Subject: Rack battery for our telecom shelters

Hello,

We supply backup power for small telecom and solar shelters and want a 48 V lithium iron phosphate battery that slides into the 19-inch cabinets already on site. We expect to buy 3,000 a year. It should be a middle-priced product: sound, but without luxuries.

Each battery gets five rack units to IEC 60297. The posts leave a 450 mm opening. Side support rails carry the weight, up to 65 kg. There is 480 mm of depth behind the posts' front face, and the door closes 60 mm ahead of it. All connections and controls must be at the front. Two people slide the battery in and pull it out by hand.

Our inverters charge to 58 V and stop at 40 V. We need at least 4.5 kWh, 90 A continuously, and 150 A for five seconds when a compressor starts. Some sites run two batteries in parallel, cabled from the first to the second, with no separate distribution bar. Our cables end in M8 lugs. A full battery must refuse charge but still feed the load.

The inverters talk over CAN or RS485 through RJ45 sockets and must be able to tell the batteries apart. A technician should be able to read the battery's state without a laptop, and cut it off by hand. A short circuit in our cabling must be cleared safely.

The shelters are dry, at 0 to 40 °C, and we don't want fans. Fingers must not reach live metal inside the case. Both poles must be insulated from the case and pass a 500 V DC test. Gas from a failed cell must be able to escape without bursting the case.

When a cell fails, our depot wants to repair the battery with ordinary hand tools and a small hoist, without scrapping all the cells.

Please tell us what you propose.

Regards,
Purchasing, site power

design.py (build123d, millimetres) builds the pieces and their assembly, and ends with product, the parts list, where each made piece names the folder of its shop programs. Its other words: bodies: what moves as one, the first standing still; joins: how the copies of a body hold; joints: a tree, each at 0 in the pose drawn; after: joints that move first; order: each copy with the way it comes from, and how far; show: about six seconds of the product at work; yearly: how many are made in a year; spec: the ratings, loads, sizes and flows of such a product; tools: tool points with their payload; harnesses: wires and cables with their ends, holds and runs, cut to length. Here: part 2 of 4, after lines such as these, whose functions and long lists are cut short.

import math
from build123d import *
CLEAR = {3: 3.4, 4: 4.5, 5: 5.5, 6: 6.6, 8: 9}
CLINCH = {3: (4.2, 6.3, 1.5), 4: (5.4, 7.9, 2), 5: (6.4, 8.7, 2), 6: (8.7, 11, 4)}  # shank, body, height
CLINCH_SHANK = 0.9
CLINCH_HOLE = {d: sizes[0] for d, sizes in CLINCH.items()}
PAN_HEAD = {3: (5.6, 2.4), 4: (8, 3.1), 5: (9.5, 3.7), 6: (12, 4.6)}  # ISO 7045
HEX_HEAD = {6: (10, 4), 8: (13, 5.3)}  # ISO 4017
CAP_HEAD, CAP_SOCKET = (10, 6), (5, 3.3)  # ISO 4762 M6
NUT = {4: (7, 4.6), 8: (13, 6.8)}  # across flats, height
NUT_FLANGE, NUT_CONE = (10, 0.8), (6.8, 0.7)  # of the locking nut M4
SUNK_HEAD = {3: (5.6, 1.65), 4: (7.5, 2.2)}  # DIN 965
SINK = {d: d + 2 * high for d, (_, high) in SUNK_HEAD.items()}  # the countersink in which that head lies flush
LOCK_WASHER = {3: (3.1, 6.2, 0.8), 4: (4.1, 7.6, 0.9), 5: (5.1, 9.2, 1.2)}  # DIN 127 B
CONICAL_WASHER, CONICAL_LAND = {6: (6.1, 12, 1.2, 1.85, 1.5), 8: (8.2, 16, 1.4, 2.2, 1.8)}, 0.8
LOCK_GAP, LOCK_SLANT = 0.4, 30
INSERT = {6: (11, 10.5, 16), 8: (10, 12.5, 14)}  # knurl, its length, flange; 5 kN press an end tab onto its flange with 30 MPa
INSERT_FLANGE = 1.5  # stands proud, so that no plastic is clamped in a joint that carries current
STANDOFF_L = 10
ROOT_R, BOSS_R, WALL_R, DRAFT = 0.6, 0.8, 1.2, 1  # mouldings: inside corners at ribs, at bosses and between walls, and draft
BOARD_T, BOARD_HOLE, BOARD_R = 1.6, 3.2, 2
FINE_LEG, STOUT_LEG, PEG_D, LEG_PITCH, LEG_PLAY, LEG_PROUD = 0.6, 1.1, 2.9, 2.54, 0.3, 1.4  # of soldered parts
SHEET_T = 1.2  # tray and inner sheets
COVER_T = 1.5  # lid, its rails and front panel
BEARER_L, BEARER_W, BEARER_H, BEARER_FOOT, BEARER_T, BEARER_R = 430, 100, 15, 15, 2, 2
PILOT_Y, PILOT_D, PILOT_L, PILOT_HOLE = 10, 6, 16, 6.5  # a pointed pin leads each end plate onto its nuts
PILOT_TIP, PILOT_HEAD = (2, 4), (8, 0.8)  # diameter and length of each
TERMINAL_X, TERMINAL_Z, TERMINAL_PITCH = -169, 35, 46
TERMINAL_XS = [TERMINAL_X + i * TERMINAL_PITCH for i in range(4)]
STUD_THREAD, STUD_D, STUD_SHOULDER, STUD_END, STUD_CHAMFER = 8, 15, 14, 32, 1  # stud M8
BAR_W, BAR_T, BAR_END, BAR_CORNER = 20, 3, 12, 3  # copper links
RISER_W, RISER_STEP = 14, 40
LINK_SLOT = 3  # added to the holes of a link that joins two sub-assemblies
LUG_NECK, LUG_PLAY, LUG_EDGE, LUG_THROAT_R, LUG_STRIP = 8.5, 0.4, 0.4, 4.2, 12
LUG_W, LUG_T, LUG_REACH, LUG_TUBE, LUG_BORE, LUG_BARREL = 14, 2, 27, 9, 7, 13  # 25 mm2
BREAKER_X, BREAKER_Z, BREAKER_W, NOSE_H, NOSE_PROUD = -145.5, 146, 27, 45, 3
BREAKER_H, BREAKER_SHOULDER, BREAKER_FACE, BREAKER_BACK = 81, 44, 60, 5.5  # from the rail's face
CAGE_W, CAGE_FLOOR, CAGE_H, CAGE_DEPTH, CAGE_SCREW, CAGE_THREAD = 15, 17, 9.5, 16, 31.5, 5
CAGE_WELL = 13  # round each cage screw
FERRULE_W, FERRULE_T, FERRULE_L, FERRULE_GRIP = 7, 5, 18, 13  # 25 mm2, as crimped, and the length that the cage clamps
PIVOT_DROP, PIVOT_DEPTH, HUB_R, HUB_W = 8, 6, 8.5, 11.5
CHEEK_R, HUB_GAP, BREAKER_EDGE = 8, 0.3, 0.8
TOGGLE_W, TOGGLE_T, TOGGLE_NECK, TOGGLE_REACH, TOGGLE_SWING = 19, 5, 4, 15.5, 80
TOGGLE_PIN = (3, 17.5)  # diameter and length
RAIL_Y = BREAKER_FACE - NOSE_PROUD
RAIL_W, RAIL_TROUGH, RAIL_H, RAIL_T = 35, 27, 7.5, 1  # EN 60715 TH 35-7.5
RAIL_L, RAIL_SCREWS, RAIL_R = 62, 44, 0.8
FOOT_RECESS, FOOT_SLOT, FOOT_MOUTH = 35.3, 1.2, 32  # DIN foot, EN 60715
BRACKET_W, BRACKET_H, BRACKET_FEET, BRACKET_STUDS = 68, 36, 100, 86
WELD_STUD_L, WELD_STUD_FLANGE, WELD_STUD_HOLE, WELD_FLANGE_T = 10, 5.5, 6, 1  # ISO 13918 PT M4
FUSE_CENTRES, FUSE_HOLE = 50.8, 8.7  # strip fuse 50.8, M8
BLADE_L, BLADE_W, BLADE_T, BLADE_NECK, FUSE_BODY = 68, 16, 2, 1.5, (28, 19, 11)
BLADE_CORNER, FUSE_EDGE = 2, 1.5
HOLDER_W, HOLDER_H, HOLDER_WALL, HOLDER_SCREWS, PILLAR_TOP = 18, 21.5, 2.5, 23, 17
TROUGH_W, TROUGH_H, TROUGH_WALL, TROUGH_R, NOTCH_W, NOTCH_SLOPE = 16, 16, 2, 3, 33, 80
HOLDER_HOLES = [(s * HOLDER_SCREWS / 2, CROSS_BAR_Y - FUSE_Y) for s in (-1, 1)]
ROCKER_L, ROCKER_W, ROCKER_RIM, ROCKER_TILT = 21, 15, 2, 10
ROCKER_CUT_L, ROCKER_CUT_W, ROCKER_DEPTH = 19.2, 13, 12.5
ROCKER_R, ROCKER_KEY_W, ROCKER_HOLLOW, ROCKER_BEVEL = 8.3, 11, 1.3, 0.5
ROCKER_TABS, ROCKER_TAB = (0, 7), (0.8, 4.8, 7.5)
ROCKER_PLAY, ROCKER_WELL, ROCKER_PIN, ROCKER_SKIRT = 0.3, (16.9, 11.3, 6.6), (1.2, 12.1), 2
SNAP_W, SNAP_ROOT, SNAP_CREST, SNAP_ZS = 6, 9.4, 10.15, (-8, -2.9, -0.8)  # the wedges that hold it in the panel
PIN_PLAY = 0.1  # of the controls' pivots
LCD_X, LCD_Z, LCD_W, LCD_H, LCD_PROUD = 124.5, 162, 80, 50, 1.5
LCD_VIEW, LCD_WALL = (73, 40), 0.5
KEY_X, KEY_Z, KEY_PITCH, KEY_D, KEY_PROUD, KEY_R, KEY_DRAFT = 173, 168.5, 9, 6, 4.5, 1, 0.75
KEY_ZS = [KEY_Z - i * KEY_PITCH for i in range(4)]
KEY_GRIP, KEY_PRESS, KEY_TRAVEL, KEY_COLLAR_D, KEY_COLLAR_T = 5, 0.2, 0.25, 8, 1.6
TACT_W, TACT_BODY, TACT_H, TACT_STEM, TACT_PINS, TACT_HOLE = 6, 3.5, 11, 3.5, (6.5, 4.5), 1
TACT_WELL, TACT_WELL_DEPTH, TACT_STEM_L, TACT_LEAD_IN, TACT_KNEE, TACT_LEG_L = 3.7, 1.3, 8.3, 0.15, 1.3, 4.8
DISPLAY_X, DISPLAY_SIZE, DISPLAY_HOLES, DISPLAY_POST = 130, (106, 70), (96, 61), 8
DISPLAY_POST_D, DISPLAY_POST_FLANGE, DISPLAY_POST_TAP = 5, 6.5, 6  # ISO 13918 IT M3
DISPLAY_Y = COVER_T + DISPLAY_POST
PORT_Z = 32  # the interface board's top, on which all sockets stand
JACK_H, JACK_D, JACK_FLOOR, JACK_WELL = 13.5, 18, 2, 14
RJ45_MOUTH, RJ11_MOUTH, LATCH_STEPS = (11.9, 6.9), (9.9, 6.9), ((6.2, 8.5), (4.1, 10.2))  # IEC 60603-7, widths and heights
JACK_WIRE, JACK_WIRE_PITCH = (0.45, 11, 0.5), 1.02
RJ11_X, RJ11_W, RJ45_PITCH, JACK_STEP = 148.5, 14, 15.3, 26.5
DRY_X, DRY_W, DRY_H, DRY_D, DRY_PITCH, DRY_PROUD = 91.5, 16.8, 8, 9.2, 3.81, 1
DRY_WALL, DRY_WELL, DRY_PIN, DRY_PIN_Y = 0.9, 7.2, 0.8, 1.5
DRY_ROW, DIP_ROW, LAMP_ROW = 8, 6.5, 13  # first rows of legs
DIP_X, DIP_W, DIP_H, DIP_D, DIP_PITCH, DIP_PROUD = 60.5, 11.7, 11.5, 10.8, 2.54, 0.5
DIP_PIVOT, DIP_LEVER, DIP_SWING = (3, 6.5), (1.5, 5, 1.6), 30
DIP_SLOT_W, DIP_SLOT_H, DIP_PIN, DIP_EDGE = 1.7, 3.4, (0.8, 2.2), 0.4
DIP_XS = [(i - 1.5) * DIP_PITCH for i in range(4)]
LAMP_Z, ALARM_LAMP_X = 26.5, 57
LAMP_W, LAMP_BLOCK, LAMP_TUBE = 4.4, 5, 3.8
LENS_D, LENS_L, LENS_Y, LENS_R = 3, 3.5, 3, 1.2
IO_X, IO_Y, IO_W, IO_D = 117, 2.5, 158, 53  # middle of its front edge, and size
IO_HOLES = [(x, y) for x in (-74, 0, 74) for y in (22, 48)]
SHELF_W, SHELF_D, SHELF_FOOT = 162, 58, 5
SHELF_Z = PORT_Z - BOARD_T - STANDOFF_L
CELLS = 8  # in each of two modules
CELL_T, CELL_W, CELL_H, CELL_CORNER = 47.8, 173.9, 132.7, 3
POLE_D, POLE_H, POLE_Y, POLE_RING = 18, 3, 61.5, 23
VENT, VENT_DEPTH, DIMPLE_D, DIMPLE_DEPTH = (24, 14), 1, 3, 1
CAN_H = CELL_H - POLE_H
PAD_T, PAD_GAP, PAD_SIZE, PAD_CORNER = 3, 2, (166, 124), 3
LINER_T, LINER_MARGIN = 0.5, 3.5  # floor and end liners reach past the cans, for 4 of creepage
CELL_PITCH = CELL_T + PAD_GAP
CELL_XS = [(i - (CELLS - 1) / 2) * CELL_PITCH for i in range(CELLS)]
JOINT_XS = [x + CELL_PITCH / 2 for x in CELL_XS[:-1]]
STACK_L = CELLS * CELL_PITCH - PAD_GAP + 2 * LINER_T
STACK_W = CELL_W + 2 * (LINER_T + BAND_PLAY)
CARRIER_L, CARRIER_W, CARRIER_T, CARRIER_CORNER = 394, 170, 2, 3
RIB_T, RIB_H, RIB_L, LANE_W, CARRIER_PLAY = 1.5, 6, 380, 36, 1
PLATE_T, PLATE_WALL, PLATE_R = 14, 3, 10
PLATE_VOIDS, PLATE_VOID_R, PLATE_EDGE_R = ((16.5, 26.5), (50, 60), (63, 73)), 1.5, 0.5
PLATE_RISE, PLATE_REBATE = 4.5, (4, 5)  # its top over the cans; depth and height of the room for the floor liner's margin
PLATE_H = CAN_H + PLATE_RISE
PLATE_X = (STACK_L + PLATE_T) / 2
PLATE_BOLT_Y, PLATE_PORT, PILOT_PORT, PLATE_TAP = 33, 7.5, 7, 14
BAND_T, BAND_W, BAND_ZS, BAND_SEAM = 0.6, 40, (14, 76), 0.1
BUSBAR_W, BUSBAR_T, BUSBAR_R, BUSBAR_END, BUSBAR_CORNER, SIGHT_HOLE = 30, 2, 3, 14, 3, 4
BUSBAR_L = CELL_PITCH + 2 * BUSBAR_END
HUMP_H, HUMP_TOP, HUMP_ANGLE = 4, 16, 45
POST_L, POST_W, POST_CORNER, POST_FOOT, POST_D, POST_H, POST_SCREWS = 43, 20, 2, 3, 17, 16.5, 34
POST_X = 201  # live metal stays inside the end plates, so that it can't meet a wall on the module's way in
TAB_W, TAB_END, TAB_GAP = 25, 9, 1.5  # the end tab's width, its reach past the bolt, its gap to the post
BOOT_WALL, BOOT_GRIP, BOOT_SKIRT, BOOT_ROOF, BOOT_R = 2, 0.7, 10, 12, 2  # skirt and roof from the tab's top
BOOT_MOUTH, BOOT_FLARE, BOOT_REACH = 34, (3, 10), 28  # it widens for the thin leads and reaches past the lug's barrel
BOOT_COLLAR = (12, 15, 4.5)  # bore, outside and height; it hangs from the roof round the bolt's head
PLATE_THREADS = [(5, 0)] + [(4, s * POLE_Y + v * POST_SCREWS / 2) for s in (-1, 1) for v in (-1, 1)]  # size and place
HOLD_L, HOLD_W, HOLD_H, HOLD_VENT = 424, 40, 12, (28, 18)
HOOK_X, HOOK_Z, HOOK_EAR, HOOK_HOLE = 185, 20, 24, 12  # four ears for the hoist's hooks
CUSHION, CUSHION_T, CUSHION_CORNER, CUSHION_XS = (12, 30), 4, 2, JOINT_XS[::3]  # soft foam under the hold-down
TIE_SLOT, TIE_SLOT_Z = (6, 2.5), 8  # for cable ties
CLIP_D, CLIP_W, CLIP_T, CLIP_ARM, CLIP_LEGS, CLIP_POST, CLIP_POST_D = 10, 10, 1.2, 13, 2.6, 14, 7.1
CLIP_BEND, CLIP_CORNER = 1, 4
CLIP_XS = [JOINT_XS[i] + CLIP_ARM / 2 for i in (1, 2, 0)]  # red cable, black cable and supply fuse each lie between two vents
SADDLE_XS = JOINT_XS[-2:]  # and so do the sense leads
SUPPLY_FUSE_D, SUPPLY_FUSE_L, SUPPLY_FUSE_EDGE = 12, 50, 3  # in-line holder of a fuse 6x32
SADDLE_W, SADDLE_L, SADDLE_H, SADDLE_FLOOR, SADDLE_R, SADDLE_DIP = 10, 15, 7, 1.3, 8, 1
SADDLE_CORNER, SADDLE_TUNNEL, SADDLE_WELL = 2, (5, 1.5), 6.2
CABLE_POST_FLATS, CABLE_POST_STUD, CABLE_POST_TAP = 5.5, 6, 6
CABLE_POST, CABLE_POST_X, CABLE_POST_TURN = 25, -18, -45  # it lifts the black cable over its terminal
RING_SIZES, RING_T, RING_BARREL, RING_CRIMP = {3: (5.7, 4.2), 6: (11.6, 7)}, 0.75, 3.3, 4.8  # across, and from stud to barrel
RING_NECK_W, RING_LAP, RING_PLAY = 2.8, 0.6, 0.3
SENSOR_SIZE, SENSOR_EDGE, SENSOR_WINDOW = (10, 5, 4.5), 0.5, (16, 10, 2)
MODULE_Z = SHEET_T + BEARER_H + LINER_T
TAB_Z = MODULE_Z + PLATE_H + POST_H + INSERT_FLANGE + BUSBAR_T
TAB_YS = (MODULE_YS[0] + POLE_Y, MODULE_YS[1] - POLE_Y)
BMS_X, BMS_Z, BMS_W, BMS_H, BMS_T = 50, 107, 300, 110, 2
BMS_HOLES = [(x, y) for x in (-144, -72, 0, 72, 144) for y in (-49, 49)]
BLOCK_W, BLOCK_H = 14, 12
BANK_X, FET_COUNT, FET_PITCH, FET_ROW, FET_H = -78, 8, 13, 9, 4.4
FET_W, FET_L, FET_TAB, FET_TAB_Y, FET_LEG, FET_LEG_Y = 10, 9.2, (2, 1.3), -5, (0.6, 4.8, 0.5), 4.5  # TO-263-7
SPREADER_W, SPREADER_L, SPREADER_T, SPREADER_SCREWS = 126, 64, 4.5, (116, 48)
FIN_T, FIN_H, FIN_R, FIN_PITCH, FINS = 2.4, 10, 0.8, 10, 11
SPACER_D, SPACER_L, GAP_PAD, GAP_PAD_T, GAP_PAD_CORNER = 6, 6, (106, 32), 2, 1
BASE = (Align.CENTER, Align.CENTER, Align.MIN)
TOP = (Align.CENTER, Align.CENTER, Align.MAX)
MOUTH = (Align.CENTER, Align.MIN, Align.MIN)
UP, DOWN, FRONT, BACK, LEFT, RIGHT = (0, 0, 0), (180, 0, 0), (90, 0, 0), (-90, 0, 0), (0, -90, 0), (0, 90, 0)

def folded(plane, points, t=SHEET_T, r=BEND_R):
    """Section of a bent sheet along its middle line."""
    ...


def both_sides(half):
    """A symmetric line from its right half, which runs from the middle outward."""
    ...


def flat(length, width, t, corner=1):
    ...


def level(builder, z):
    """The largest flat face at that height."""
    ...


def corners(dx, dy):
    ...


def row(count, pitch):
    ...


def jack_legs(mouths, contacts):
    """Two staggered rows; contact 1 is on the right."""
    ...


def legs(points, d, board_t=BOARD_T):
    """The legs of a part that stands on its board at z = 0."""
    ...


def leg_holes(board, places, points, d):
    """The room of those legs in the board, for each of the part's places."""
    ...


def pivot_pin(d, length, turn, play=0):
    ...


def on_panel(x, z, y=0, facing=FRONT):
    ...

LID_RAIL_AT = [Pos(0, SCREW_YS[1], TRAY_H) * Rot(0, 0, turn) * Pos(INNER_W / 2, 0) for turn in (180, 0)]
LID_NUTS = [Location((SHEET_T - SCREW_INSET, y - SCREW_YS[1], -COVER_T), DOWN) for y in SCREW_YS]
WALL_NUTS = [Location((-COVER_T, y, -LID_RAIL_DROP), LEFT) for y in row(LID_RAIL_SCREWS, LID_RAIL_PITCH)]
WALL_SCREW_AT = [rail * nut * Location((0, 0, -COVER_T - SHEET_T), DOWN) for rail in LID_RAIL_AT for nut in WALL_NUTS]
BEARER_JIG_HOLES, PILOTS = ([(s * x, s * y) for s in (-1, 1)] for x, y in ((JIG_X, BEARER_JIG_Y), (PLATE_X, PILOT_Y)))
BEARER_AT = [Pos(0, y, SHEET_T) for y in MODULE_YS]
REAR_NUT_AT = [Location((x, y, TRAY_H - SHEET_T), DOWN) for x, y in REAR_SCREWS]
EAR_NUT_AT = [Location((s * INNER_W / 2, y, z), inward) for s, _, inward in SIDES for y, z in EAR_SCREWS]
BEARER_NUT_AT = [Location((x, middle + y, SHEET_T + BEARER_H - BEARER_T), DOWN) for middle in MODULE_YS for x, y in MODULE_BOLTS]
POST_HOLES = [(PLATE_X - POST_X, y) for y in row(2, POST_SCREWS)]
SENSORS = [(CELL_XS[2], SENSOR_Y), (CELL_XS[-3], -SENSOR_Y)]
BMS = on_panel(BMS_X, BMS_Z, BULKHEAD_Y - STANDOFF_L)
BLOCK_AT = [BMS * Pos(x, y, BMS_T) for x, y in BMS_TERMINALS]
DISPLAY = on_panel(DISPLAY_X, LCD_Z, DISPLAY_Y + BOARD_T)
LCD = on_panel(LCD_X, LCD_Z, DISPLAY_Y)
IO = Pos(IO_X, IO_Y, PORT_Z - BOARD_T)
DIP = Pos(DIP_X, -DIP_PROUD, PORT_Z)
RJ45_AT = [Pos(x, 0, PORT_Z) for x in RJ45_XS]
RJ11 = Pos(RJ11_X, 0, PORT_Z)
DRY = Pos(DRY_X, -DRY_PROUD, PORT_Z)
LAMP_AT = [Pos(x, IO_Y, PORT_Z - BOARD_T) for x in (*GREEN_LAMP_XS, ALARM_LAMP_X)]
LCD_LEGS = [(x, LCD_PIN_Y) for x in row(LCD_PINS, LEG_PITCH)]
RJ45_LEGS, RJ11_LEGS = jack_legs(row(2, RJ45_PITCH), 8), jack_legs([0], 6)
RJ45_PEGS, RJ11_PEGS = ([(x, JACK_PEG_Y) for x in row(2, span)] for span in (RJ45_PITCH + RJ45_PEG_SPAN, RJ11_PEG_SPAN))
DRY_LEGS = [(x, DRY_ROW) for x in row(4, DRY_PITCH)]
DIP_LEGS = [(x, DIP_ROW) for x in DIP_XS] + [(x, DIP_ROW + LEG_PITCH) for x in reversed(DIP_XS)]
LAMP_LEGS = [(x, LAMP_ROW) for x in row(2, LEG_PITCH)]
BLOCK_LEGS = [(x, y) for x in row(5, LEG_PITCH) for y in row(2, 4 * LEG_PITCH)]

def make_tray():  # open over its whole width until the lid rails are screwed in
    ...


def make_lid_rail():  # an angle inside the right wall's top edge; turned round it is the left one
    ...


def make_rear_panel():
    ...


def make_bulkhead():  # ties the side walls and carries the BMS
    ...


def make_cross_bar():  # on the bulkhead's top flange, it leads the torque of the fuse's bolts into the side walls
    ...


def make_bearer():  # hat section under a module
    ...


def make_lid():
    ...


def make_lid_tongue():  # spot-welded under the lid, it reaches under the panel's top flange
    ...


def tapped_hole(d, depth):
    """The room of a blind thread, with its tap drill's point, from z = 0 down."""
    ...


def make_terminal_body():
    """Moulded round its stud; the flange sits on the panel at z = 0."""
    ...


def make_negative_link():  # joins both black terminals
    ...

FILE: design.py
def make_positive_link():  # joins both red terminals; it is pushed home in the breaker's cage, and its slots take up the height
    across = BREAKER_X - (TERMINAL_X + TERMINAL_PITCH / 2)
    back = STUD_SHOULDER + BAR_T - (RAIL_Y - CAGE_FLOOR) + BAR_T / 2
    tip = BREAKER_Z - BREAKER_H / 2 + CAGE_DEPTH - TERMINAL_Z
    with BuildPart() as link:
        add(make_negative_link())
        riser = [(0, BAR_T / 2), (RISER_STEP, BAR_T / 2), (RISER_STEP, back), (tip, back)]
        extrude(folded(Plane.YZ.offset(across), riser, BAR_T, BAR_T), RISER_W / 2, both=True)
        with BuildSketch():
            with GridLocations(TERMINAL_PITCH, 0, 2, 1):
                SlotCenterToCenter(LINK_SLOT, CLEAR[8], rotation=90)
        extrude(amount=BAR_T, mode=Mode.SUBTRACT)
    return link.part


def make_breaker_ferrule():  # crimped solid on its strands
    return flat(FERRULE_W, FERRULE_T, FERRULE_L)


def make_bridge():  # puts the two modules in series
    centres = TAB_YS[1] - TAB_YS[0]
    with BuildPart() as bridge:
        with BuildSketch():
            RectangleRounded(centres + 2 * BAR_END, BAR_W, BAR_CORNER)
            with GridLocations(centres, 0, 2, 1):
                SlotCenterToCenter(LINK_SLOT / 2, CLEAR[6], mode=Mode.SUBTRACT)
        extrude(amount=BAR_T)
    return bridge.part


def make_lug(d):  # lug M6 or M8
    throat = LUG_TUBE - LUG_EDGE
    with BuildPart() as lug:
        with BuildSketch():
            Circle(LUG_W / 2)
            Rectangle(LUG_NECK, LUG_W, align=(Align.MIN, Align.CENTER))
            Circle((d + LUG_PLAY) / 2, mode=Mode.SUBTRACT)
        extrude(amount=LUG_T)
        with BuildSketch(Plane.YZ.offset(LUG_NECK)):  # the flat palm opens into the tube
            with Locations((0, LUG_T / 2)):
                RectangleRounded(LUG_W, LUG_T, LUG_EDGE)
        with BuildSketch(Plane.YZ.offset(LUG_REACH - LUG_BARREL)):
            with Locations((0, LUG_TUBE / 2)):
                RectangleRounded(throat, throat, LUG_THROAT_R)
        loft()
        with Locations(Location((LUG_REACH, 0, LUG_TUBE / 2), RIGHT)):
            Cylinder(LUG_TUBE / 2, LUG_BARREL, align=TOP)
            Hole(LUG_BORE / 2, LUG_STRIP)
    return lug.part


# ================================================================ main fuse
def make_main_fuse():  # its blades lie on z = 0
    with BuildPart() as fuse:
        with Locations((0, 0, BLADE_T / 2)):
            Box(*FUSE_BODY)
        fillet(fuse.edges(), FUSE_EDGE)
        add(make_fuse_blades(), mode=Mode.SUBTRACT)
    return fuse.part


def make_fuse_blades():  # strip fuse 50.8
    with BuildPart() as blades:
        add(flat(BLADE_L, BLADE_W, BLADE_T, BLADE_CORNER))
        with GridLocations(FUSE_CENTRES, 0, 2, 1):
            Hole(FUSE_HOLE / 2)
        with GridLocations(0, BLADE_W + BLADE_NECK, 1, 2):  # the neck that melts
            Hole(BLADE_W / 2)
    return blades.part


def make_fuse_holder():  # two pillars with inserts
    _, deep, _ = INSERT[8]
    pillars = [(x, 0) for x in row(2, FUSE_CENTRES)]
    with BuildPart() as holder:
        with BuildSketch() as outline:
            Rectangle(FUSE_CENTRES, TROUGH_W)
            with Locations(*pillars):
                Circle(HOLDER_W / 2)
            fillet(outline.edges().filter_by(Axis.X).vertices(), TROUGH_R)
        extrude(amount=HOLDER_H, taper=DRAFT / 2)
        with BuildSketch(Plane.XZ) as notch:  # room for the fuse's body
            with Locations((0, HOLDER_H)):
                Trapezoid(NOTCH_W, HOLDER_H - TROUGH_H, NOTCH_SLOPE, rotation=180, align=(Align.CENTER, Align.MIN))
            fillet(notch.vertices().group_by(Axis.Y)[0], WALL_R)
        extrude(amount=HOLDER_W, both=True, mode=Mode.SUBTRACT)
        with BuildSketch(Plane.XY.offset(HOLDER_H)) as trough:
            Rectangle(FUSE_CENTRES, TROUGH_W - 2 * TROUGH_WALL)
            with Locations(*pillars):
                Circle(PILLAR_TOP / 2, mode=Mode.SUBTRACT)
            fillet(trough.vertices(), WALL_R)
        extrude(amount=HOLDER_WALL - HOLDER_H, taper=DRAFT / 2, mode=Mode.SUBTRACT)
        fillet(level(holder, HOLDER_WALL).edges(), BOSS_R)
        with Locations(*[(x, y, HOLDER_H) for x, y in pillars]):
            add(insert_blank(8), mode=Mode.SUBTRACT)
        with BuildSketch():  # cored from below, up to a closed floor under each insert
            with Locations(*pillars):
                Circle(HOLDER_W / 2 - HOLDER_WALL)
        extrude(amount=HOLDER_H - deep - HOLDER_WALL, taper=DRAFT, mode=Mode.SUBTRACT)
        fillet(holder.edges(Select.LAST).group_by(Axis.Z)[-1], WALL_R)
        with Locations(*HOLDER_HOLES):
            Hole(CLEAR[3] / 2)
    return holder.part


# ================================================================ breaker
def make_breaker():
    """One pole, 125 A. z = 0 is the rail's face, y is up."""
    pivot = Location((0, -PIVOT_DROP, BREAKER_FACE - PIVOT_DEPTH), RIGHT)
    with BuildPart() as case:
        with Locations((0, 0, -BREAKER_BACK)):
            Box(BREAKER_W, BREAKER_H, BREAKER_BACK + BREAKER_SHOULDER, align=BASE)
        Box(BREAKER_W, NOSE_H, BREAKER_FACE, align=BASE)
        fillet(case.edges().filter_by(Axis.X).group_by(Axis.Z)[-1], BREAKER_EDGE)
        with Locations(pivot):
            Cylinder(CHEEK_R, BREAKER_W)
            Cylinder(HUB_R + HUB_GAP, HUB_W + 2 * HUB_GAP, mode=Mode.SUBTRACT)
            add(pivot_pin(*TOGGLE_PIN, UP, PIN_PLAY), mode=Mode.SUBTRACT)
        Box(BREAKER_W, FOOT_RECESS, FOOT_SLOT, align=TOP, mode=Mode.SUBTRACT)
        Box(BREAKER_W, FOOT_MOUTH, BREAKER_BACK, align=TOP, mode=Mode.SUBTRACT)
        for s in (-1, 1):  # cage terminals
            with Locations((0, s * BREAKER_H / 2, CAGE_FLOOR)):
                Box(CAGE_W, 2 * CAGE_DEPTH, CAGE_H, align=BASE, mode=Mode.SUBTRACT)
            with Locations((0, s * CAGE_SCREW, BREAKER_SHOULDER)):
                roof = BREAKER_SHOULDER - CAGE_FLOOR - CAGE_H
                CounterBoreHole(3, CAGE_WELL / 2, roof - CAGE_THREAD, roof)
    return case.part


def make_breaker_toggle():
    with BuildPart() as toggle:
        Cylinder(HUB_R, HUB_W, rotation=RIGHT)
        add(pivot_pin(*TOGGLE_PIN, RIGHT))
        Box(HUB_W, TOGGLE_NECK, TOGGLE_REACH - TOGGLE_T / 2, align=BASE)
        with BuildSketch(Plane.YZ):
            with Locations((0, TOGGLE_REACH - TOGGLE_T / 2)):
                RectangleRounded(TOGGLE_T, TOGGLE_T, BREAKER_EDGE)
        extrude(amount=TOGGLE_W / 2, both=True)
    return toggle.part


def make_din_rail():
    y, lip, back = (RAIL_TROUGH - RAIL_T) / 2, -RAIL_T / 2, RAIL_T / 2 - RAIL_H
    with BuildPart() as rail:
        extrude(folded(Plane.YZ, both_sides([(y, back), (y, lip), (RAIL_W / 2, lip)]), RAIL_T, RAIL_R), RAIL_L / 2, both=True)
        with GridLocations(RAIL_SCREWS, 0, 2, 1):
            Hole(CLEAR[4] / 2)
    return rail.part


def make_breaker_bracket():  # its feet stand on the panel's back at z = 0
    x, foot, top = (BRACKET_W - SHEET_T) / 2, SHEET_T / 2, RAIL_Y + RAIL_H - COVER_T + SHEET_T / 2
    with BuildPart() as bracket:
        extrude(folded(Plane.XZ, both_sides([(x, top), (x, foot), (BRACKET_FEET / 2, foot)])), BRACKET_H / 2, both=True)
        with GridLocations(RAIL_SCREWS, 0, 2, 1):
            Hole(CLINCH_HOLE[4] / 2)
        with GridLocations(BRACKET_STUDS, 0, 2, 1):
            Hole(WELD_STUD_HOLE / 2)
    return bracket.part


# ================================================================ rocker, display and keys
def make_power_switch():
    with BuildPart() as housing:
        add(flat(ROCKER_L, ROCKER_W, ROCKER_RIM))
        chamfer(housing.edges().group_by(Axis.Z)[-1], ROCKER_BEVEL)
        Box(ROCKER_CUT_L - ROCKER_PLAY, ROCKER_CUT_W - ROCKER_PLAY, ROCKER_DEPTH, align=TOP)
        with BuildSketch(Plane.XZ):  # snap wedges
            Polygon(*zip((SNAP_ROOT, SNAP_CREST, SNAP_ROOT), SNAP_ZS), align=None)
            mirror(about=Plane.YZ)
        extrude(amount=SNAP_W / 2, both=True)
        with Locations((0, 0, ROCKER_RIM)):
            Box(*ROCKER_WELL, align=TOP, mode=Mode.SUBTRACT)
        with Locations((0, 0, ROCKER_RIM / 2)):
            add(pivot_pin(*ROCKER_PIN, FRONT, PIN_PLAY), mode=Mode.SUBTRACT)
        with Locations(*[(x, 0, -ROCKER_DEPTH) for x in ROCKER_TABS]):
            Box(*ROCKER_TAB, align=TOP)
    return housing.part


def make_power_rocker():
    tip = ROCKER_HOLLOW + ROCKER_R * math.tan(math.radians(ROCKER_TILT))
    with BuildPart() as rocker:
        with BuildSketch(Plane.XZ):
            Circle(ROCKER_R)
            Polygon((0, ROCKER_HOLLOW), *both_sides([(ROCKER_R, -ROCKER_SKIRT), (ROCKER_R, tip)]), align=None, mode=Mode.INTERSECT)
        extrude(amount=ROCKER_KEY_W / 2, both=True)
        add(pivot_pin(*ROCKER_PIN, FRONT))
    return rocker.part


def make_display_board():
    with BuildPart() as board:
        add(flat(*DISPLAY_SIZE, BOARD_T, BOARD_R))
        with GridLocations(*DISPLAY_HOLES, 2, 2):
            Hole(BOARD_HOLE / 2)
        with Locations(*[(KEY_X - DISPLAY_X, z - LCD_Z) for z in KEY_ZS]):
            with GridLocations(*TACT_PINS, 2, 2):
                Hole(TACT_HOLE / 2)
        add(leg_holes(DISPLAY, [LCD], LCD_LEGS, FINE_LEG), mode=Mode.SUBTRACT)
    return board.part


def make_display_frame():
    high = DISPLAY_Y + LCD_PROUD
    with BuildPart() as frame:
        Box(LCD_W, LCD_H, high, align=BASE)
        fillet(frame.edges().group_by(Axis.Z)[-1], LCD_WALL)
        Box(LCD_W - 2 * LCD_WALL, LCD_H - 2 * LCD_WALL, high - LCD_WALL, align=BASE, mode=Mode.SUBTRACT)
        Box(*LCD_VIEW, high, align=BASE, mode=Mode.SUBTRACT)
    return frame.part


def make_display_screen():
    with BuildPart() as screen:  # the glass with its light guide
        Box(LCD_W - 2 * LCD_WALL, LCD_H - 2 * LCD_WALL, DISPLAY_Y + LCD_PROUD - LCD_WALL, align=BASE)
        add(legs(LCD_LEGS, FINE_LEG))
    return screen.part


def make_key_switch():
    with BuildPart() as switch:
        Box(TACT_W, TACT_W, TACT_BODY, align=BASE)
        with Locations((0, 0, TACT_BODY)):
            Hole(TACT_WELL / 2, TACT_WELL_DEPTH)
        with Locations(*[(x, y, TACT_KNEE) for x, y in corners(*TACT_PINS)]):
            Box(FINE_LEG, FINE_LEG, TACT_LEG_L, align=TOP)
    return switch.part


def make_key_stem():
    with BuildPart() as stem:
        with Locations((0, 0, TACT_H)):
            Cylinder(TACT_STEM / 2, TACT_STEM_L, align=TOP)
        chamfer(stem.edges().group_by(Axis.Z)[-1], TACT_LEAD_IN)
    return stem.part


def make_key_cap():
    with BuildPart() as cap:
        with BuildSketch():
            Circle(KEY_D / 2)
        extrude(amount=DISPLAY_Y + KEY_PROUD - TACT_H + KEY_GRIP, taper=KEY_DRAFT)
        fillet(cap.edges().group_by(Axis.Z)[-1], KEY_R)
        with BuildSketch():  # the collar can't pass the panel's hole
            Circle(KEY_COLLAR_D / 2)
        extrude(amount=KEY_COLLAR_T, taper=2 * DRAFT)
        fillet(level(cap, KEY_COLLAR_T).inner_wires().edges(), ROOT_R)
        Cylinder((TACT_STEM - KEY_PRESS) / 2, KEY_GRIP, align=BASE, mode=Mode.SUBTRACT)  # stretched over the stem
    return cap.part


# ================================================================ interface board
def make_board_shelf():  # spot-welded behind the panel
    y, z = COVER_T + SHEET_T / 2, SHELF_Z + SHEET_T / 2
    with BuildPart() as shelf:
        extrude(folded(Plane.YZ, [(y, SHELF_FOOT), (y, z), (SHELF_D, z)]), SHELF_W / 2, both=True)
        with Locations(*[(u, IO_Y + v, z) for u, v in IO_HOLES]):
            Hole(CLINCH_HOLE[3] / 2)
    return shelf.part


def make_interface_board():
    with BuildPart() as board:
        with Locations((0, IO_D / 2)):
            add(flat(IO_W, IO_D, BOARD_T, BOARD_R))
        with Locations(*IO_HOLES):
            Hole(BOARD_HOLE / 2)
        for part in ((RJ45_AT, RJ45_LEGS, FINE_LEG), (RJ45_AT, RJ45_PEGS, PEG_D), ([RJ11], RJ11_LEGS, FINE_LEG), ([RJ11], RJ11_PEGS, PEG_D),
                     ([DRY], DRY_LEGS, STOUT_LEG), ([DIP], DIP_LEGS, FINE_LEG), (LAMP_AT, LAMP_LEGS, FINE_LEG)):
            add(leg_holes(IO, *part), mode=Mode.SUBTRACT)
    return board.part


def modular_jack(width, mouths, mouth, contacts, pegs):
    """IEC 60603-7 socket, latch up, its face at y = 0."""
    with BuildPart() as jack:  # its sprung contacts are drawn flat
        Box(width, JACK_D, JACK_H, align=MOUTH)
        with Locations(*[(x, 0, JACK_FLOOR) for x in mouths]):
            for w, h in (mouth, *LATCH_STEPS):
                Box(w, JACK_WELL, h, align=MOUTH, mode=Mode.SUBTRACT)
            with Locations(*[(x, JACK_WELL - JACK_WIRE[1]) for x in row(contacts, JACK_WIRE_PITCH)]):
                Box(*JACK_WIRE, align=MOUTH)
        add([legs(jack_legs(mouths, contacts), FINE_LEG), legs(pegs, PEG_D)])
    return jack.part


def make_rj45_socket():
    return modular_jack(2 * RJ45_PITCH, row(2, RJ45_PITCH), RJ45_MOUTH, 8, RJ45_PEGS)


def make_rj11_socket():
    return modular_jack(RJ11_W, [0], RJ11_MOUTH, 6, RJ11_PEGS)


def make_dry_contact_socket():
    with BuildPart() as header:
        Box(DRY_W, DRY_D, DRY_H, align=MOUTH)
        with Locations((0, 0, DRY_WALL)):
            Box(DRY_W - 2 * DRY_WALL, DRY_WELL, DRY_H - 2 * DRY_WALL, align=MOUTH, mode=Mode.SUBTRACT)
        with Locations(*[(x, DRY_PIN_Y, (DRY_H - DRY_PIN) / 2) for x, _ in DRY_LEGS]):
            Box(DRY_PIN, DRY_WELL, DRY_PIN, align=MOUTH)
        add(legs(DRY_LEGS, STOUT_LEG))
    return header.part


def make_address_switch():
    with BuildPart() as switch:
        Box(DIP_W, DIP_D, DIP_H, align=MOUTH)
        with Locations(*[(x, *DIP_PIVOT) for x in DIP_XS]):
            Box(DIP_SLOT_W, 2 * DIP_PIVOT[0], DIP_SLOT_H, mode=Mode.SUBTRACT)
            add(pivot_pin(*DIP_PIN, RIGHT, PIN_PLAY), mode=Mode.SUBTRACT)
        add(legs(DIP_LEGS, FINE_LEG))
    return switch.part


def make_address_lever():
    wide, long, thick = DIP_LEVER
    with BuildPart() as lever:
        with BuildSketch(Plane.YZ):
            with Locations((thick / 2, 0)):
                RectangleRounded(long, thick, DIP_EDGE, align=(Align.MAX, Align.CENTER))
        extrude(amount=wide / 2, both=True)
        add(pivot_pin(*DIP_PIN, RIGHT))
    return lever.part


def make_lamp():  # right-angle LED under the board, behind its pinhole
    drop = PORT_Z - BOARD_T - LAMP_Z
    with BuildPart() as lamp:
        with Locations((0, LAMP_ROW)):
            Box(LAMP_W, LAMP_BLOCK, drop + LAMP_BLOCK / 2, align=TOP)
        with Locations(Location((0, LENS_Y, -drop), FRONT)):
            Cylinder(LAMP_TUBE / 2, LAMP_ROW - LENS_Y, align=TOP)
            Cylinder(LENS_D / 2, LENS_L, align=BASE)
        fillet(lamp.edges().group_by(Axis.Y)[0], LENS_R)
        add(legs(LAMP_LEGS, FINE_LEG), rotation=(0, 180, 0))
    return lamp.part


# ================================================================ cell module
def make_cell():  # plus at +y
    with BuildPart() as cell:
        add(flat(CELL_T, CELL_W, CAN_H, CELL_CORNER))
        with BuildSketch(Plane.XY.offset(CAN_H)):
            SlotOverall(*VENT, rotation=90)
        extrude(amount=-VENT_DEPTH, mode=Mode.SUBTRACT)
        with Locations(*[(0, s * POLE_Y, CAN_H) for s in (-1, 1)]):  # each pole stands in an insulating ring
            Cylinder(POLE_RING / 2, POLE_H / 2, align=BASE)
            Cylinder(POLE_D / 2, POLE_H, align=BASE)
            with Locations((0, 0, POLE_H)):
                Hole(DIMPLE_D / 2, DIMPLE_DEPTH)  # the welder's camera finds this dimple through the busbar's sight hole
    return cell.part


def make_cell_pad():
    return flat(*PAD_SIZE, PAD_T, PAD_CORNER)


def make_end_liner():
    return flat(STACK_W, CAN_H + LINER_MARGIN, LINER_T)


def make_side_liner():
    return flat(STACK_L - 2 * LINER_T, CAN_H, LINER_T)


def make_floor_liner():  # glued under the cells; the end plates stand on the bearer itself
    return flat(STACK_L + 2 * (LINER_MARGIN - LINER_T), STACK_W, LINER_T)


def make_end_plate():
    """Upright extrusion; its flat face at -x presses the cells, the bands run round its outer corners"""
    with BuildPart() as plate:
        with BuildSketch(Plane.XY.offset(-LINER_T)) as section:
            Rectangle(PLATE_T, STACK_W)
            fillet(section.vertices().group_by(Axis.X)[-1], PLATE_R)
            fillet(section.vertices().group_by(Axis.X)[0], PLATE_EDGE_R)
            for start, end in PLATE_VOIDS:
                with GridLocations(0, start + end, 1, 2):
                    RectangleRounded(PLATE_T - 2 * PLATE_WALL, end - start, PLATE_VOID_R, mode=Mode.SUBTRACT)
            for y, port in ((PLATE_BOLT_Y, PLATE_PORT), (PILOT_Y, PILOT_PORT)):
                with GridLocations(0, 2 * y, 1, 2):
                    Circle(port / 2, mode=Mode.SUBTRACT)
        extrude(amount=PLATE_H + LINER_T)
        with Locations((-PLATE_T / 2, 0, -LINER_T)):
            Box(2 * PLATE_REBATE[0], STACK_W, PLATE_REBATE[1], align=BASE, mode=Mode.SUBTRACT)
        for d, y in PLATE_THREADS:
            with Locations((0, y, PLATE_H)):
                add(tapped_hole(d, PLATE_TAP), mode=Mode.SUBTRACT)
    return plate.part


def make_band():  # strip welded into a loop
    length = STACK_L + 2 * PLATE_T
    with BuildPart() as band:
        with BuildSketch():
            RectangleRounded(length + 2 * BAND_T, STACK_W + 2 * BAND_T, PLATE_R + BAND_T)
            RectangleRounded(length, STACK_W, PLATE_R, mode=Mode.SUBTRACT)
            with Locations((length / 2, 0)):  # the welded seam is drawn open
                Rectangle(4 * BAND_T, BAND_SEAM, mode=Mode.SUBTRACT)
        extrude(amount=BAND_W)
    return band.part


def make_busbar_carrier():  # drops over the welded bars, fences each one and leaves the vents open
    fences = [(x, -POLE_Y if i % 2 else POLE_Y) for i, x in enumerate(JOINT_XS)]
    windows = [(x, -POLE_Y if i % 2 else POLE_Y) for i, x in enumerate(row(CELLS + 1, CELL_PITCH))]  # the outer two are open, for the end tabs
    with BuildPart() as carrier:
        add(flat(CARRIER_L, CARRIER_W, CARRIER_T, CARRIER_CORNER))
        with BuildSketch(Plane.XY.offset(CARRIER_T)):
            with Locations(*[(0, s * POLE_Y + v * LANE_W / 2) for s in (-1, 1) for v in (-1, 1)]):
                Rectangle(RIB_L, RIB_T)
        extrude(amount=RIB_H, taper=DRAFT)
        with BuildSketch(Plane.XY.offset(CARRIER_T)):
            with Locations(*fences):
                Rectangle(RIB_T, LANE_W)
        extrude(amount=RIB_H, taper=DRAFT)
        roots = carrier.edges().filter_by_position(Axis.Z, CARRIER_T - 0.01, CARRIER_T + 0.01)
        fillet(roots - level(carrier, CARRIER_T).outer_wire().edges(), ROOT_R)
        with BuildSketch():
            with Locations(*[(x, 0) for x in CELL_XS]):
                SlotOverall(*(size + 2 * CARRIER_PLAY for size in VENT), rotation=90)
            with Locations(*windows):
                RectangleRounded(BUSBAR_L + 2 * CARRIER_PLAY, BUSBAR_W + 2 * CARRIER_PLAY, BUSBAR_CORNER)
            with Locations(*SENSORS):  # thermistors are glued to the cells here
                RectangleRounded(*SENSOR_WINDOW)
        extrude(amount=CARRIER_T, mode=Mode.SUBTRACT)
    return carrier.part

def make_busbar():  # the hump spares the welds and carries the sense lead
    low, high = BUSBAR_T / 2, HUMP_H + BUSBAR_T / 2
    foot = HUMP_TOP / 2 + HUMP_H / math.tan(math.radians(HUMP_ANGLE))
    with BuildPart() as busbar:
        line = both_sides([(HUMP_TOP / 2, high), (foot, low), (BUSBAR_L / 2, low)])
        extrude(folded(Plane.XZ, line, BUSBAR_T, BUSBAR_R), BUSBAR_W / 2, both=True)
        fillet(busbar.edges().filter_by(Axis.Z).filter_by(lambda e: abs(e.center().X) > CELL_PITCH / 2), BUSBAR_CORNER)
        with GridLocations(CELL_PITCH, 0, 2, 1):
            Hole(SIGHT_HOLE / 2)
        Hole(CLINCH_HOLE[3] / 2)
    return busbar.part


def make_end_tab():  # from the last pole up onto its post
    bolt = POST_X - CELL_XS[-1]
    leg, low, high = bolt - (POST_W + BUSBAR_T) / 2 - TAB_GAP, BUSBAR_T / 2, TAB_Z - MODULE_Z - CELL_H - BUSBAR_T / 2
    with BuildPart() as tab:
        line = [(-BUSBAR_END, low), (leg, low), (leg, high), (bolt + TAB_END, high)]
        extrude(folded(Plane.XZ, line, BUSBAR_T, BUSBAR_R), TAB_W / 2, both=True)
        ends = tab.edges().filter_by(Axis.Z).group_by(Axis.X)
        fillet(ends[0] + ends[-1], BUSBAR_CORNER)
        Hole(SIGHT_HOLE / 2)
        with Locations((bolt, 0)):
            Hole(CLEAR[6] / 2)
    return tab.part


def make_tab_post():  # slides under a welded end tab, insulates it from the end plate and takes the bolt's torque
    knurl, deep, _ = INSERT[6]
    with BuildPart() as post:
        with BuildSketch():
            RectangleRounded(POST_W, POST_L, POST_CORNER)
        extrude(amount=POST_FOOT, taper=DRAFT)
        with BuildSketch(Plane.XY.offset(POST_FOOT)):
            Circle(POST_D / 2)
        extrude(amount=POST_H - POST_FOOT, taper=DRAFT)
        fillet(level(post, POST_FOOT).inner_wires().edges(), WALL_R)
        with Locations((0, 0, POST_H)):  # the insert is moulded in, over a closed floor
            add(insert_blank(6), mode=Mode.SUBTRACT)
        with BuildSketch():
            Circle(knurl / 2)
        extrude(amount=POST_FOOT, taper=DRAFT, mode=Mode.SUBTRACT)
        fillet(post.edges(Select.LAST).group_by(Axis.Z)[-1], WALL_R)
        with BuildSketch():  # open slots: no weld line lies under the screws
            for x, y in POST_HOLES:
                SlotCenterPoint((x, 2 * y), (x, y), CLEAR[4])
        extrude(amount=POST_FOOT, mode=Mode.SUBTRACT)
    return post.part


def boot_body(wall=0):
    """The room inside a pole boot, or with its wall the outside; the rim lies at z = 0 and the mouth at +x."""
    back, narrow, wide = BOOT_GRIP - TAB_END - wall, TAB_W / 2 - BOOT_GRIP + wall, BOOT_MOUTH / 2 + wall
    start, end = (x - 0.3 * wall for x in BOOT_FLARE)
    half = [(back, narrow), (start, narrow), (end, wide), (BOOT_REACH, wide)]
    with BuildPart() as body:
        with BuildSketch() as outline:
            Polygon(*[(x, -y) for x, y in half], *reversed(half), align=None)
            fillet(outline.vertices().filter_by(lambda v: v.X < BOOT_REACH - 1), BOOT_R + wall)
        extrude(amount=BOOT_SKIRT + BOOT_ROOF + wall)
        fillet(body.edges().group_by(Axis.Z)[-1].sort_by(Axis.X)[:-1], BOSS_R + wall)
    return body.part


def make_pole_boot():  # covers tab, lug and bolt of one pack pole; the tab's edges snap into its groove
    with BuildPart() as boot:
        add(boot_body(BOOT_WALL))
        add(boot_body(), mode=Mode.SUBTRACT)
        with Locations((0, 0, BOOT_SKIRT - BUSBAR_T)):
            add(flat(2 * TAB_END, TAB_W, BUSBAR_T, BUSBAR_CORNER), mode=Mode.SUBTRACT)
        with Locations(Location((0, 0, BOOT_SKIRT + BOOT_ROOF), DOWN)):
            add(make_ring(*BOOT_COLLAR))
    return boot.part


def make_hold_down():  # channel over the carrier, open above each vent; the module is hoisted by its ears
    y = (HOLD_W - SHEET_T) / 2
    with BuildPart() as bar:
        extrude(folded(Plane.YZ, both_sides([(y, SHEET_T / 2), (y, HOLD_H)])), HOLD_L / 2, both=True)
        with BuildSketch(Plane.XZ.offset(y), Plane.XZ.offset(-y)):
            with Locations(*[(s * HOOK_X, HOOK_Z) for s in (-1, 1)]):
                Circle(HOOK_EAR / 2)
                Rectangle(HOOK_EAR, HOOK_Z - HOLD_H, align=(Align.CENTER, Align.MAX))
        extrude(amount=SHEET_T / 2, both=True)
        with BuildSketch():
            with Locations(*[(x, 0) for x in CELL_XS]):
                SlotOverall(*HOLD_VENT, rotation=90)
            with GridLocations(2 * PLATE_X, 0, 2, 1):
                Circle(CLEAR[5] / 2)
            with Locations(*[(x, 0) for x in CLIP_XS]):
                Circle(CLIP_POST_D / 2)
            with Locations(*[(x, 0) for x in SADDLE_XS]):
                Circle(CLINCH_HOLE[3] / 2)
        extrude(amount=SHEET_T, mode=Mode.SUBTRACT)
        with BuildSketch(Plane.XZ):
            with Locations(*[(x, TIE_SLOT_Z) for x in JOINT_XS]):
                SlotOverall(*TIE_SLOT)
            with Locations(*[(s * HOOK_X, HOOK_Z) for s in (-1, 1)]):
                Circle(HOOK_HOLE / 2)
        extrude(amount=HOLD_W / 2, both=True, mode=Mode.SUBTRACT)
    return bar.part


def make_cushion():  # under the hold-down, it presses the carrier onto the cells
    return flat(*CUSHION, CUSHION_T, CUSHION_CORNER)


def make_supply_fuse():  # its leads leave along z
    with BuildPart() as holder:
        Cylinder(SUPPLY_FUSE_D / 2, SUPPLY_FUSE_L)
        chamfer(holder.edges().filter_by(GeomType.CIRCLE), SUPPLY_FUSE_EDGE)
    return holder.part


def make_cable_clip(d):  # P-clip about its screw
    loop, bend, upper, end = (d + CLIP_T) / 2, CLIP_BEND + CLIP_T / 2, CLIP_LEGS - CLIP_T / 2, CLIP_W / 2
    centre = loop + CLIP_T / 2
    fall = math.degrees(math.asin((centre - upper - bend) / (loop + bend)))
    knee = (loop + bend) * math.cos(math.radians(fall)) - CLIP_ARM
    with BuildPart() as clip:
        with BuildLine(Plane.XZ) as path:
            Line((end, CLIP_T / 2), (-CLIP_ARM, CLIP_T / 2))
            CenterArc((-CLIP_ARM, centre), loop, -90, -270 - fall)
            CenterArc((knee, upper + bend), bend, 180 - fall, 90 + fall)
            Line((knee, upper), (end, upper))
        with BuildSketch(Plane.YZ.offset(end)):
            Rectangle(CLIP_W, CLIP_T, align=(Align.CENTER, Align.MIN))
        sweep(path=path.line)
        Hole(CLEAR[4] / 2)
        fillet(clip.edges().filter_by(Axis.Z).group_by(Axis.X)[-1], CLIP_CORNER)
    return clip.part


def make_tie_saddle():  # the bundle lies along y
    with BuildPart() as saddle:
        add(flat(SADDLE_W, SADDLE_L, SADDLE_H, SADDLE_CORNER))
        with Locations((0, 0, SADDLE_H - SADDLE_DIP + SADDLE_R)):
            Cylinder(SADDLE_R, SADDLE_L, rotation=FRONT, mode=Mode.SUBTRACT)
        with Locations((0, 0, SADDLE_FLOOR + PAN_HEAD[3][1])):  # the tie passes over the screw's head
            Box(SADDLE_W, *SADDLE_TUNNEL, align=BASE, mode=Mode.SUBTRACT)
        with Locations((0, 0, SADDLE_H)):
            CounterBoreHole(CLEAR[3] / 2, SADDLE_WELL / 2, SADDLE_H - SADDLE_FLOOR)
    return saddle.part


def make_crimp_ring(d):
    across, neck = RING_SIZES[d]
    with BuildPart() as ring:
        with BuildSketch():
            Circle(across / 2)
            Rectangle(neck + RING_LAP, RING_NECK_W, align=(Align.MIN, Align.CENTER))
            Circle((d + RING_PLAY) / 2, mode=Mode.SUBTRACT)
        extrude(amount=RING_T)
        with Locations(Location((neck, 0, RING_BARREL / 2 + 0.05), RIGHT)):
            add(make_ring(RING_BARREL - 2 * RING_T, RING_BARREL, RING_CRIMP))
    return ring.part


def make_thermistor():  # potted, its leads at +x
    with BuildPart() as sensor:
        add(flat(*SENSOR_SIZE))
        fillet(sensor.edges().group_by(Axis.Z)[-1], SENSOR_EDGE)
    return sensor.part


# ================================================================ battery management board
def make_bms_board():
    with BuildPart() as board:
        add(flat(BMS_W, BMS_H, BMS_T, BOARD_R))
        with Locations(*BMS_HOLES, *[(BANK_X + u, v) for u, v in corners(*SPREADER_SCREWS)]):
            Hole(BOARD_HOLE / 2)
        add(leg_holes(BMS, BLOCK_AT, BLOCK_LEGS, STOUT_LEG), mode=Mode.SUBTRACT)
    return board.part


def make_mosfet():  # TO-263-7, its drain tab toward -y
    with BuildPart() as mosfet:
        Box(FET_W, FET_L, FET_H, align=BASE)
        with Locations((0, FET_TAB_Y)):
            Box(FET_W, *FET_TAB, align=BASE)
        with Locations(*[(x, FET_LEG_Y) for x in row(7, LEG_PITCH / 2) if x]):
            Box(*FET_LEG, align=MOUTH)
    return mosfet.part


def make_board_terminal():
    with BuildPart() as block:
        add(flat(BLOCK_W, BLOCK_W, BLOCK_H))
        Hole(3)
        add(legs(BLOCK_LEGS, STOUT_LEG, BMS_T))
    return block.part


def make_thermal_pad():
    return flat(*GAP_PAD, GAP_PAD_T, GAP_PAD_CORNER)


def make_heat_spreader():  # its fins stand upright in the case
    with BuildPart() as spreader:
        with BuildSketch(Plane.XZ) as section:
            Rectangle(SPREADER_W, SPREADER_T, align=(Align.CENTER, Align.MIN))
            with GridLocations(FIN_PITCH, 0, FINS, 1):
                Rectangle(FIN_T, SPREADER_T + FIN_H, align=(Align.CENTER, Align.MIN))
            fillet(section.vertices(), FIN_R)
        extrude(amount=SPREADER_L / 2, both=True)
        with GridLocations(*SPREADER_SCREWS, 2, 2):
            Hole(1.5)
    return spreader.part


# ================================================================ standard parts
def cross_recess(d):
    with BuildPart() as recess:
        for plane in (Plane.XZ, Plane.YZ):
            with BuildSketch(plane):
                Polygon(*both_sides([(0.15 * d, -0.5 * d), (0.5 * d, 0)]), align=None)
            extrude(amount=0.1 * d, both=True)
    return recess.part


def shank(d, length):
    with BuildPart() as rod:
        Cylinder(d / 2, length, align=TOP)
        chamfer(rod.edges().group_by(Axis.Z)[0], 0.1 * d)
    return rod.part


def hexagon(flats, high):
    with BuildPart() as head:
        with BuildSketch():
            RegularPolygon(flats / 2, 6, major_radius=False)
        extrude(amount=high)
        Cone(0.48 * flats + 1.7 * high, 0.48 * flats, high, align=BASE, mode=Mode.INTERSECT)
    return head.part


def make_sunk_screw(d, length):
    across, high = SUNK_HEAD[d]
    with BuildPart() as screw:
        Cone(d / 2, SINK[d] / 2, high, align=TOP)
        Cylinder(across / 2, high, align=TOP, mode=Mode.INTERSECT)
        add(shank(d, length))
        add(cross_recess(d), mode=Mode.SUBTRACT)
    return screw.part


def make_pan_screw(d, length):
    across, high = PAN_HEAD[d]
    with BuildPart() as screw:
        Cylinder(across / 2, high, align=BASE)
        fillet(screw.edges().group_by(Axis.Z)[-1], 0.5 * high)
        add(shank(d, length))
        with Locations((0, 0, high)):
            add(cross_recess(d), mode=Mode.SUBTRACT)
    return screw.part


def make_module_bolt(length):
    (across, high), (flats, deep) = CAP_HEAD, CAP_SOCKET
    with BuildPart() as screw:
        Cylinder(across / 2, high, align=BASE)
        chamfer(screw.edges().group_by(Axis.Z)[-1], 0.05 * across)
        add(shank(6, length))
        with BuildSketch(Plane.XY.offset(high)):
            RegularPolygon(flats / 2, 6, major_radius=False)
        extrude(amount=-deep, mode=Mode.SUBTRACT)
    return screw.part


def make_hexagon_bolt(d, length):
    with BuildPart() as bolt:
        add(hexagon(*HEX_HEAD[d]))
        add(shank(d, length))
    return bolt.part


def make_stud_nut():
    with BuildPart() as nut:
        add(hexagon(*NUT[8]))
        Hole(4)
    return nut.part


def make_bracket_nut():  # the teeth under its flange aren't drawn
    (flange, rim), (top, rise) = NUT_FLANGE, NUT_CONE
    with BuildPart() as nut:
        add(hexagon(*NUT[4]))
        Cylinder(flange / 2, rim, align=BASE)
        with Locations((0, 0, rim)):
            Cone(flange / 2, top / 2, rise, align=BASE)
        Hole(2)
    return nut.part


def make_ring(bore, outside, high):
    """Washer, spacer or standoff."""
    with BuildPart() as ring:
        Cylinder(outside / 2, high, align=BASE)
        Hole(bore / 2)
    return ring.part


def insert_blank(d):
    """Its flange lies on the moulding at z = 0."""
    knurl, deep, flange = INSERT[d]
    with BuildPart() as blank:
        Cylinder(knurl / 2, deep, align=TOP)
        fillet(blank.edges().group_by(Axis.Z)[0], BOSS_R)
        Cylinder(flange / 2, INSERT_FLANGE, align=BASE)
    return blank.part


def make_insert(d):
    with BuildPart() as insert:
        add(insert_blank(d))
        Hole(d / 2)
    return insert.part


def make_lock_washer(d):
    bore, outside, high = LOCK_WASHER[d]
    with BuildPart() as washer:
        add(make_ring(bore, outside, high))
        with Locations(Location((outside / 2, 0, high / 2), (LOCK_SLANT, 0, 0))):
            Box(outside, LOCK_GAP, 4 * high, mode=Mode.SUBTRACT)
    return washer.part


def make_conical_washer(d):  # as fitted, pressed about half flat
    bore, outside, t, _, high = CONICAL_WASHER[d]
    inner, outer = bore / 2, outside / 2
    with BuildPart() as washer:
        with BuildSketch(Plane.XZ):
            Polygon((inner, high - t), (outer - CONICAL_LAND, 0), (outer, 0), (outer, t), (inner + CONICAL_LAND, high), (inner, high), align=None)
        revolve(axis=Axis.Z)
    return washer.part


def make_pilot_pin():  # its head lies under the bearer's web, at z = 0; the ribs and the groove that clinch it are left out
    (tip, taper), (head, high) = PILOT_TIP, PILOT_HEAD
    with BuildPart() as pin:
        Cylinder(head / 2, high, align=TOP)
        Cylinder(PILOT_HOLE / 2, BEARER_T, align=BASE)
        Cylinder(PILOT_D / 2, PILOT_L - taper, align=BASE)
        with Locations((0, 0, PILOT_L)):
            Cone(PILOT_D / 2, tip / 2, taper, align=TOP)
    return pin.part


def make_clinch_nut(d):
    neck, body, high = CLINCH[d]
    with BuildPart() as nut:
        Cylinder(body / 2, high, align=BASE)
        Cylinder(neck / 2, CLINCH_SHANK, align=TOP)
        Hole(d / 2)
    return nut.part


def make_weld_stud():
    with BuildPart() as stud:
        Cylinder(WELD_STUD_FLANGE / 2, WELD_FLANGE_T, align=BASE)
        chamfer(stud.edges().group_by(Axis.Z)[-1], WELD_FLANGE_T / 4)
        add(shank(4, WELD_STUD_L), rotation=DOWN)
    return stud.part


def make_cable_standoff():
    with BuildPart() as standoff:
        add(hexagon(CABLE_POST_FLATS, CABLE_POST))
        add(shank(3, CABLE_POST_STUD))
        with Locations((0, 0, CABLE_POST)):
            Hole(1.5, CABLE_POST_TAP)
    return standoff.part


def make_display_post():
    with BuildPart() as post:
        Cylinder(DISPLAY_POST_FLANGE / 2, WELD_FLANGE_T, align=BASE)
        Cylinder(DISPLAY_POST_D / 2, DISPLAY_POST, align=BASE)
        with Locations((0, 0, DISPLAY_POST)):
            Hole(1.5, DISPLAY_POST_TAP)
    return post.part


# ================================================================ assembly
def copies(piece, places, offset=Location()):
    return [place * offset * piece for place in places]


def lift(z):
    return Pos(0, 0, z)


if __name__ == "__main__":
    nut_m3, nut_m4 = make_clinch_nut(3), make_clinch_nut(4)
    sunk_m3, pan_m3, standoff = make_sunk_screw(3, 6), make_pan_screw(3, 6), make_ring(3, CLINCH_HOLE[3], STANDOFF_L)
    terminal_body, lamp, boot = make_terminal_body(), make_lamp(), make_pole_boot()
    terminals = [on_panel(x, TERMINAL_Z) for x in TERMINAL_XS]
    upright = Location(Plane.YZ)
    assembly = Compound(children=[
        Location() * make_tray(),  # Tray-1
        Location() * make_rear_panel(),  # Rear panel-1
        Location() * make_bulkhead(),  # Bulkhead-1
        Location() * make_cross_bar(),  # Cross bar-1
        *copies(make_bearer(), BEARER_AT),  # Bearer
        *copies(make_pilot_pin(), [bearer * Pos(x, y, BEARER_H - BEARER_T) for bearer in BEARER_AT for x, y in PILOTS]),  # Pilot pin
        *copies(make_lid_rail(), LID_RAIL_AT),  # Lid rail
        *copies(nut_m3, [rail * nut for rail in LID_RAIL_AT for nut in LID_NUTS]),  # Lid nut
        *copies(nut_m3, [rail * nut for rail in LID_RAIL_AT for nut in WALL_NUTS]),  # Wall nut
        *copies(sunk_m3, WALL_SCREW_AT),  # Wall screw
        *copies(nut_m3, REAR_NUT_AT),  # Rear nut
        *copies(nut_m4, EAR_NUT_AT),  # Ear nut
        *copies(make_clinch_nut(6), BEARER_NUT_AT),  # Bearer nut
        Location() * make_lid(),  # Lid-1
        Location() * make_lid_tongue(),  # Lid tongue-1
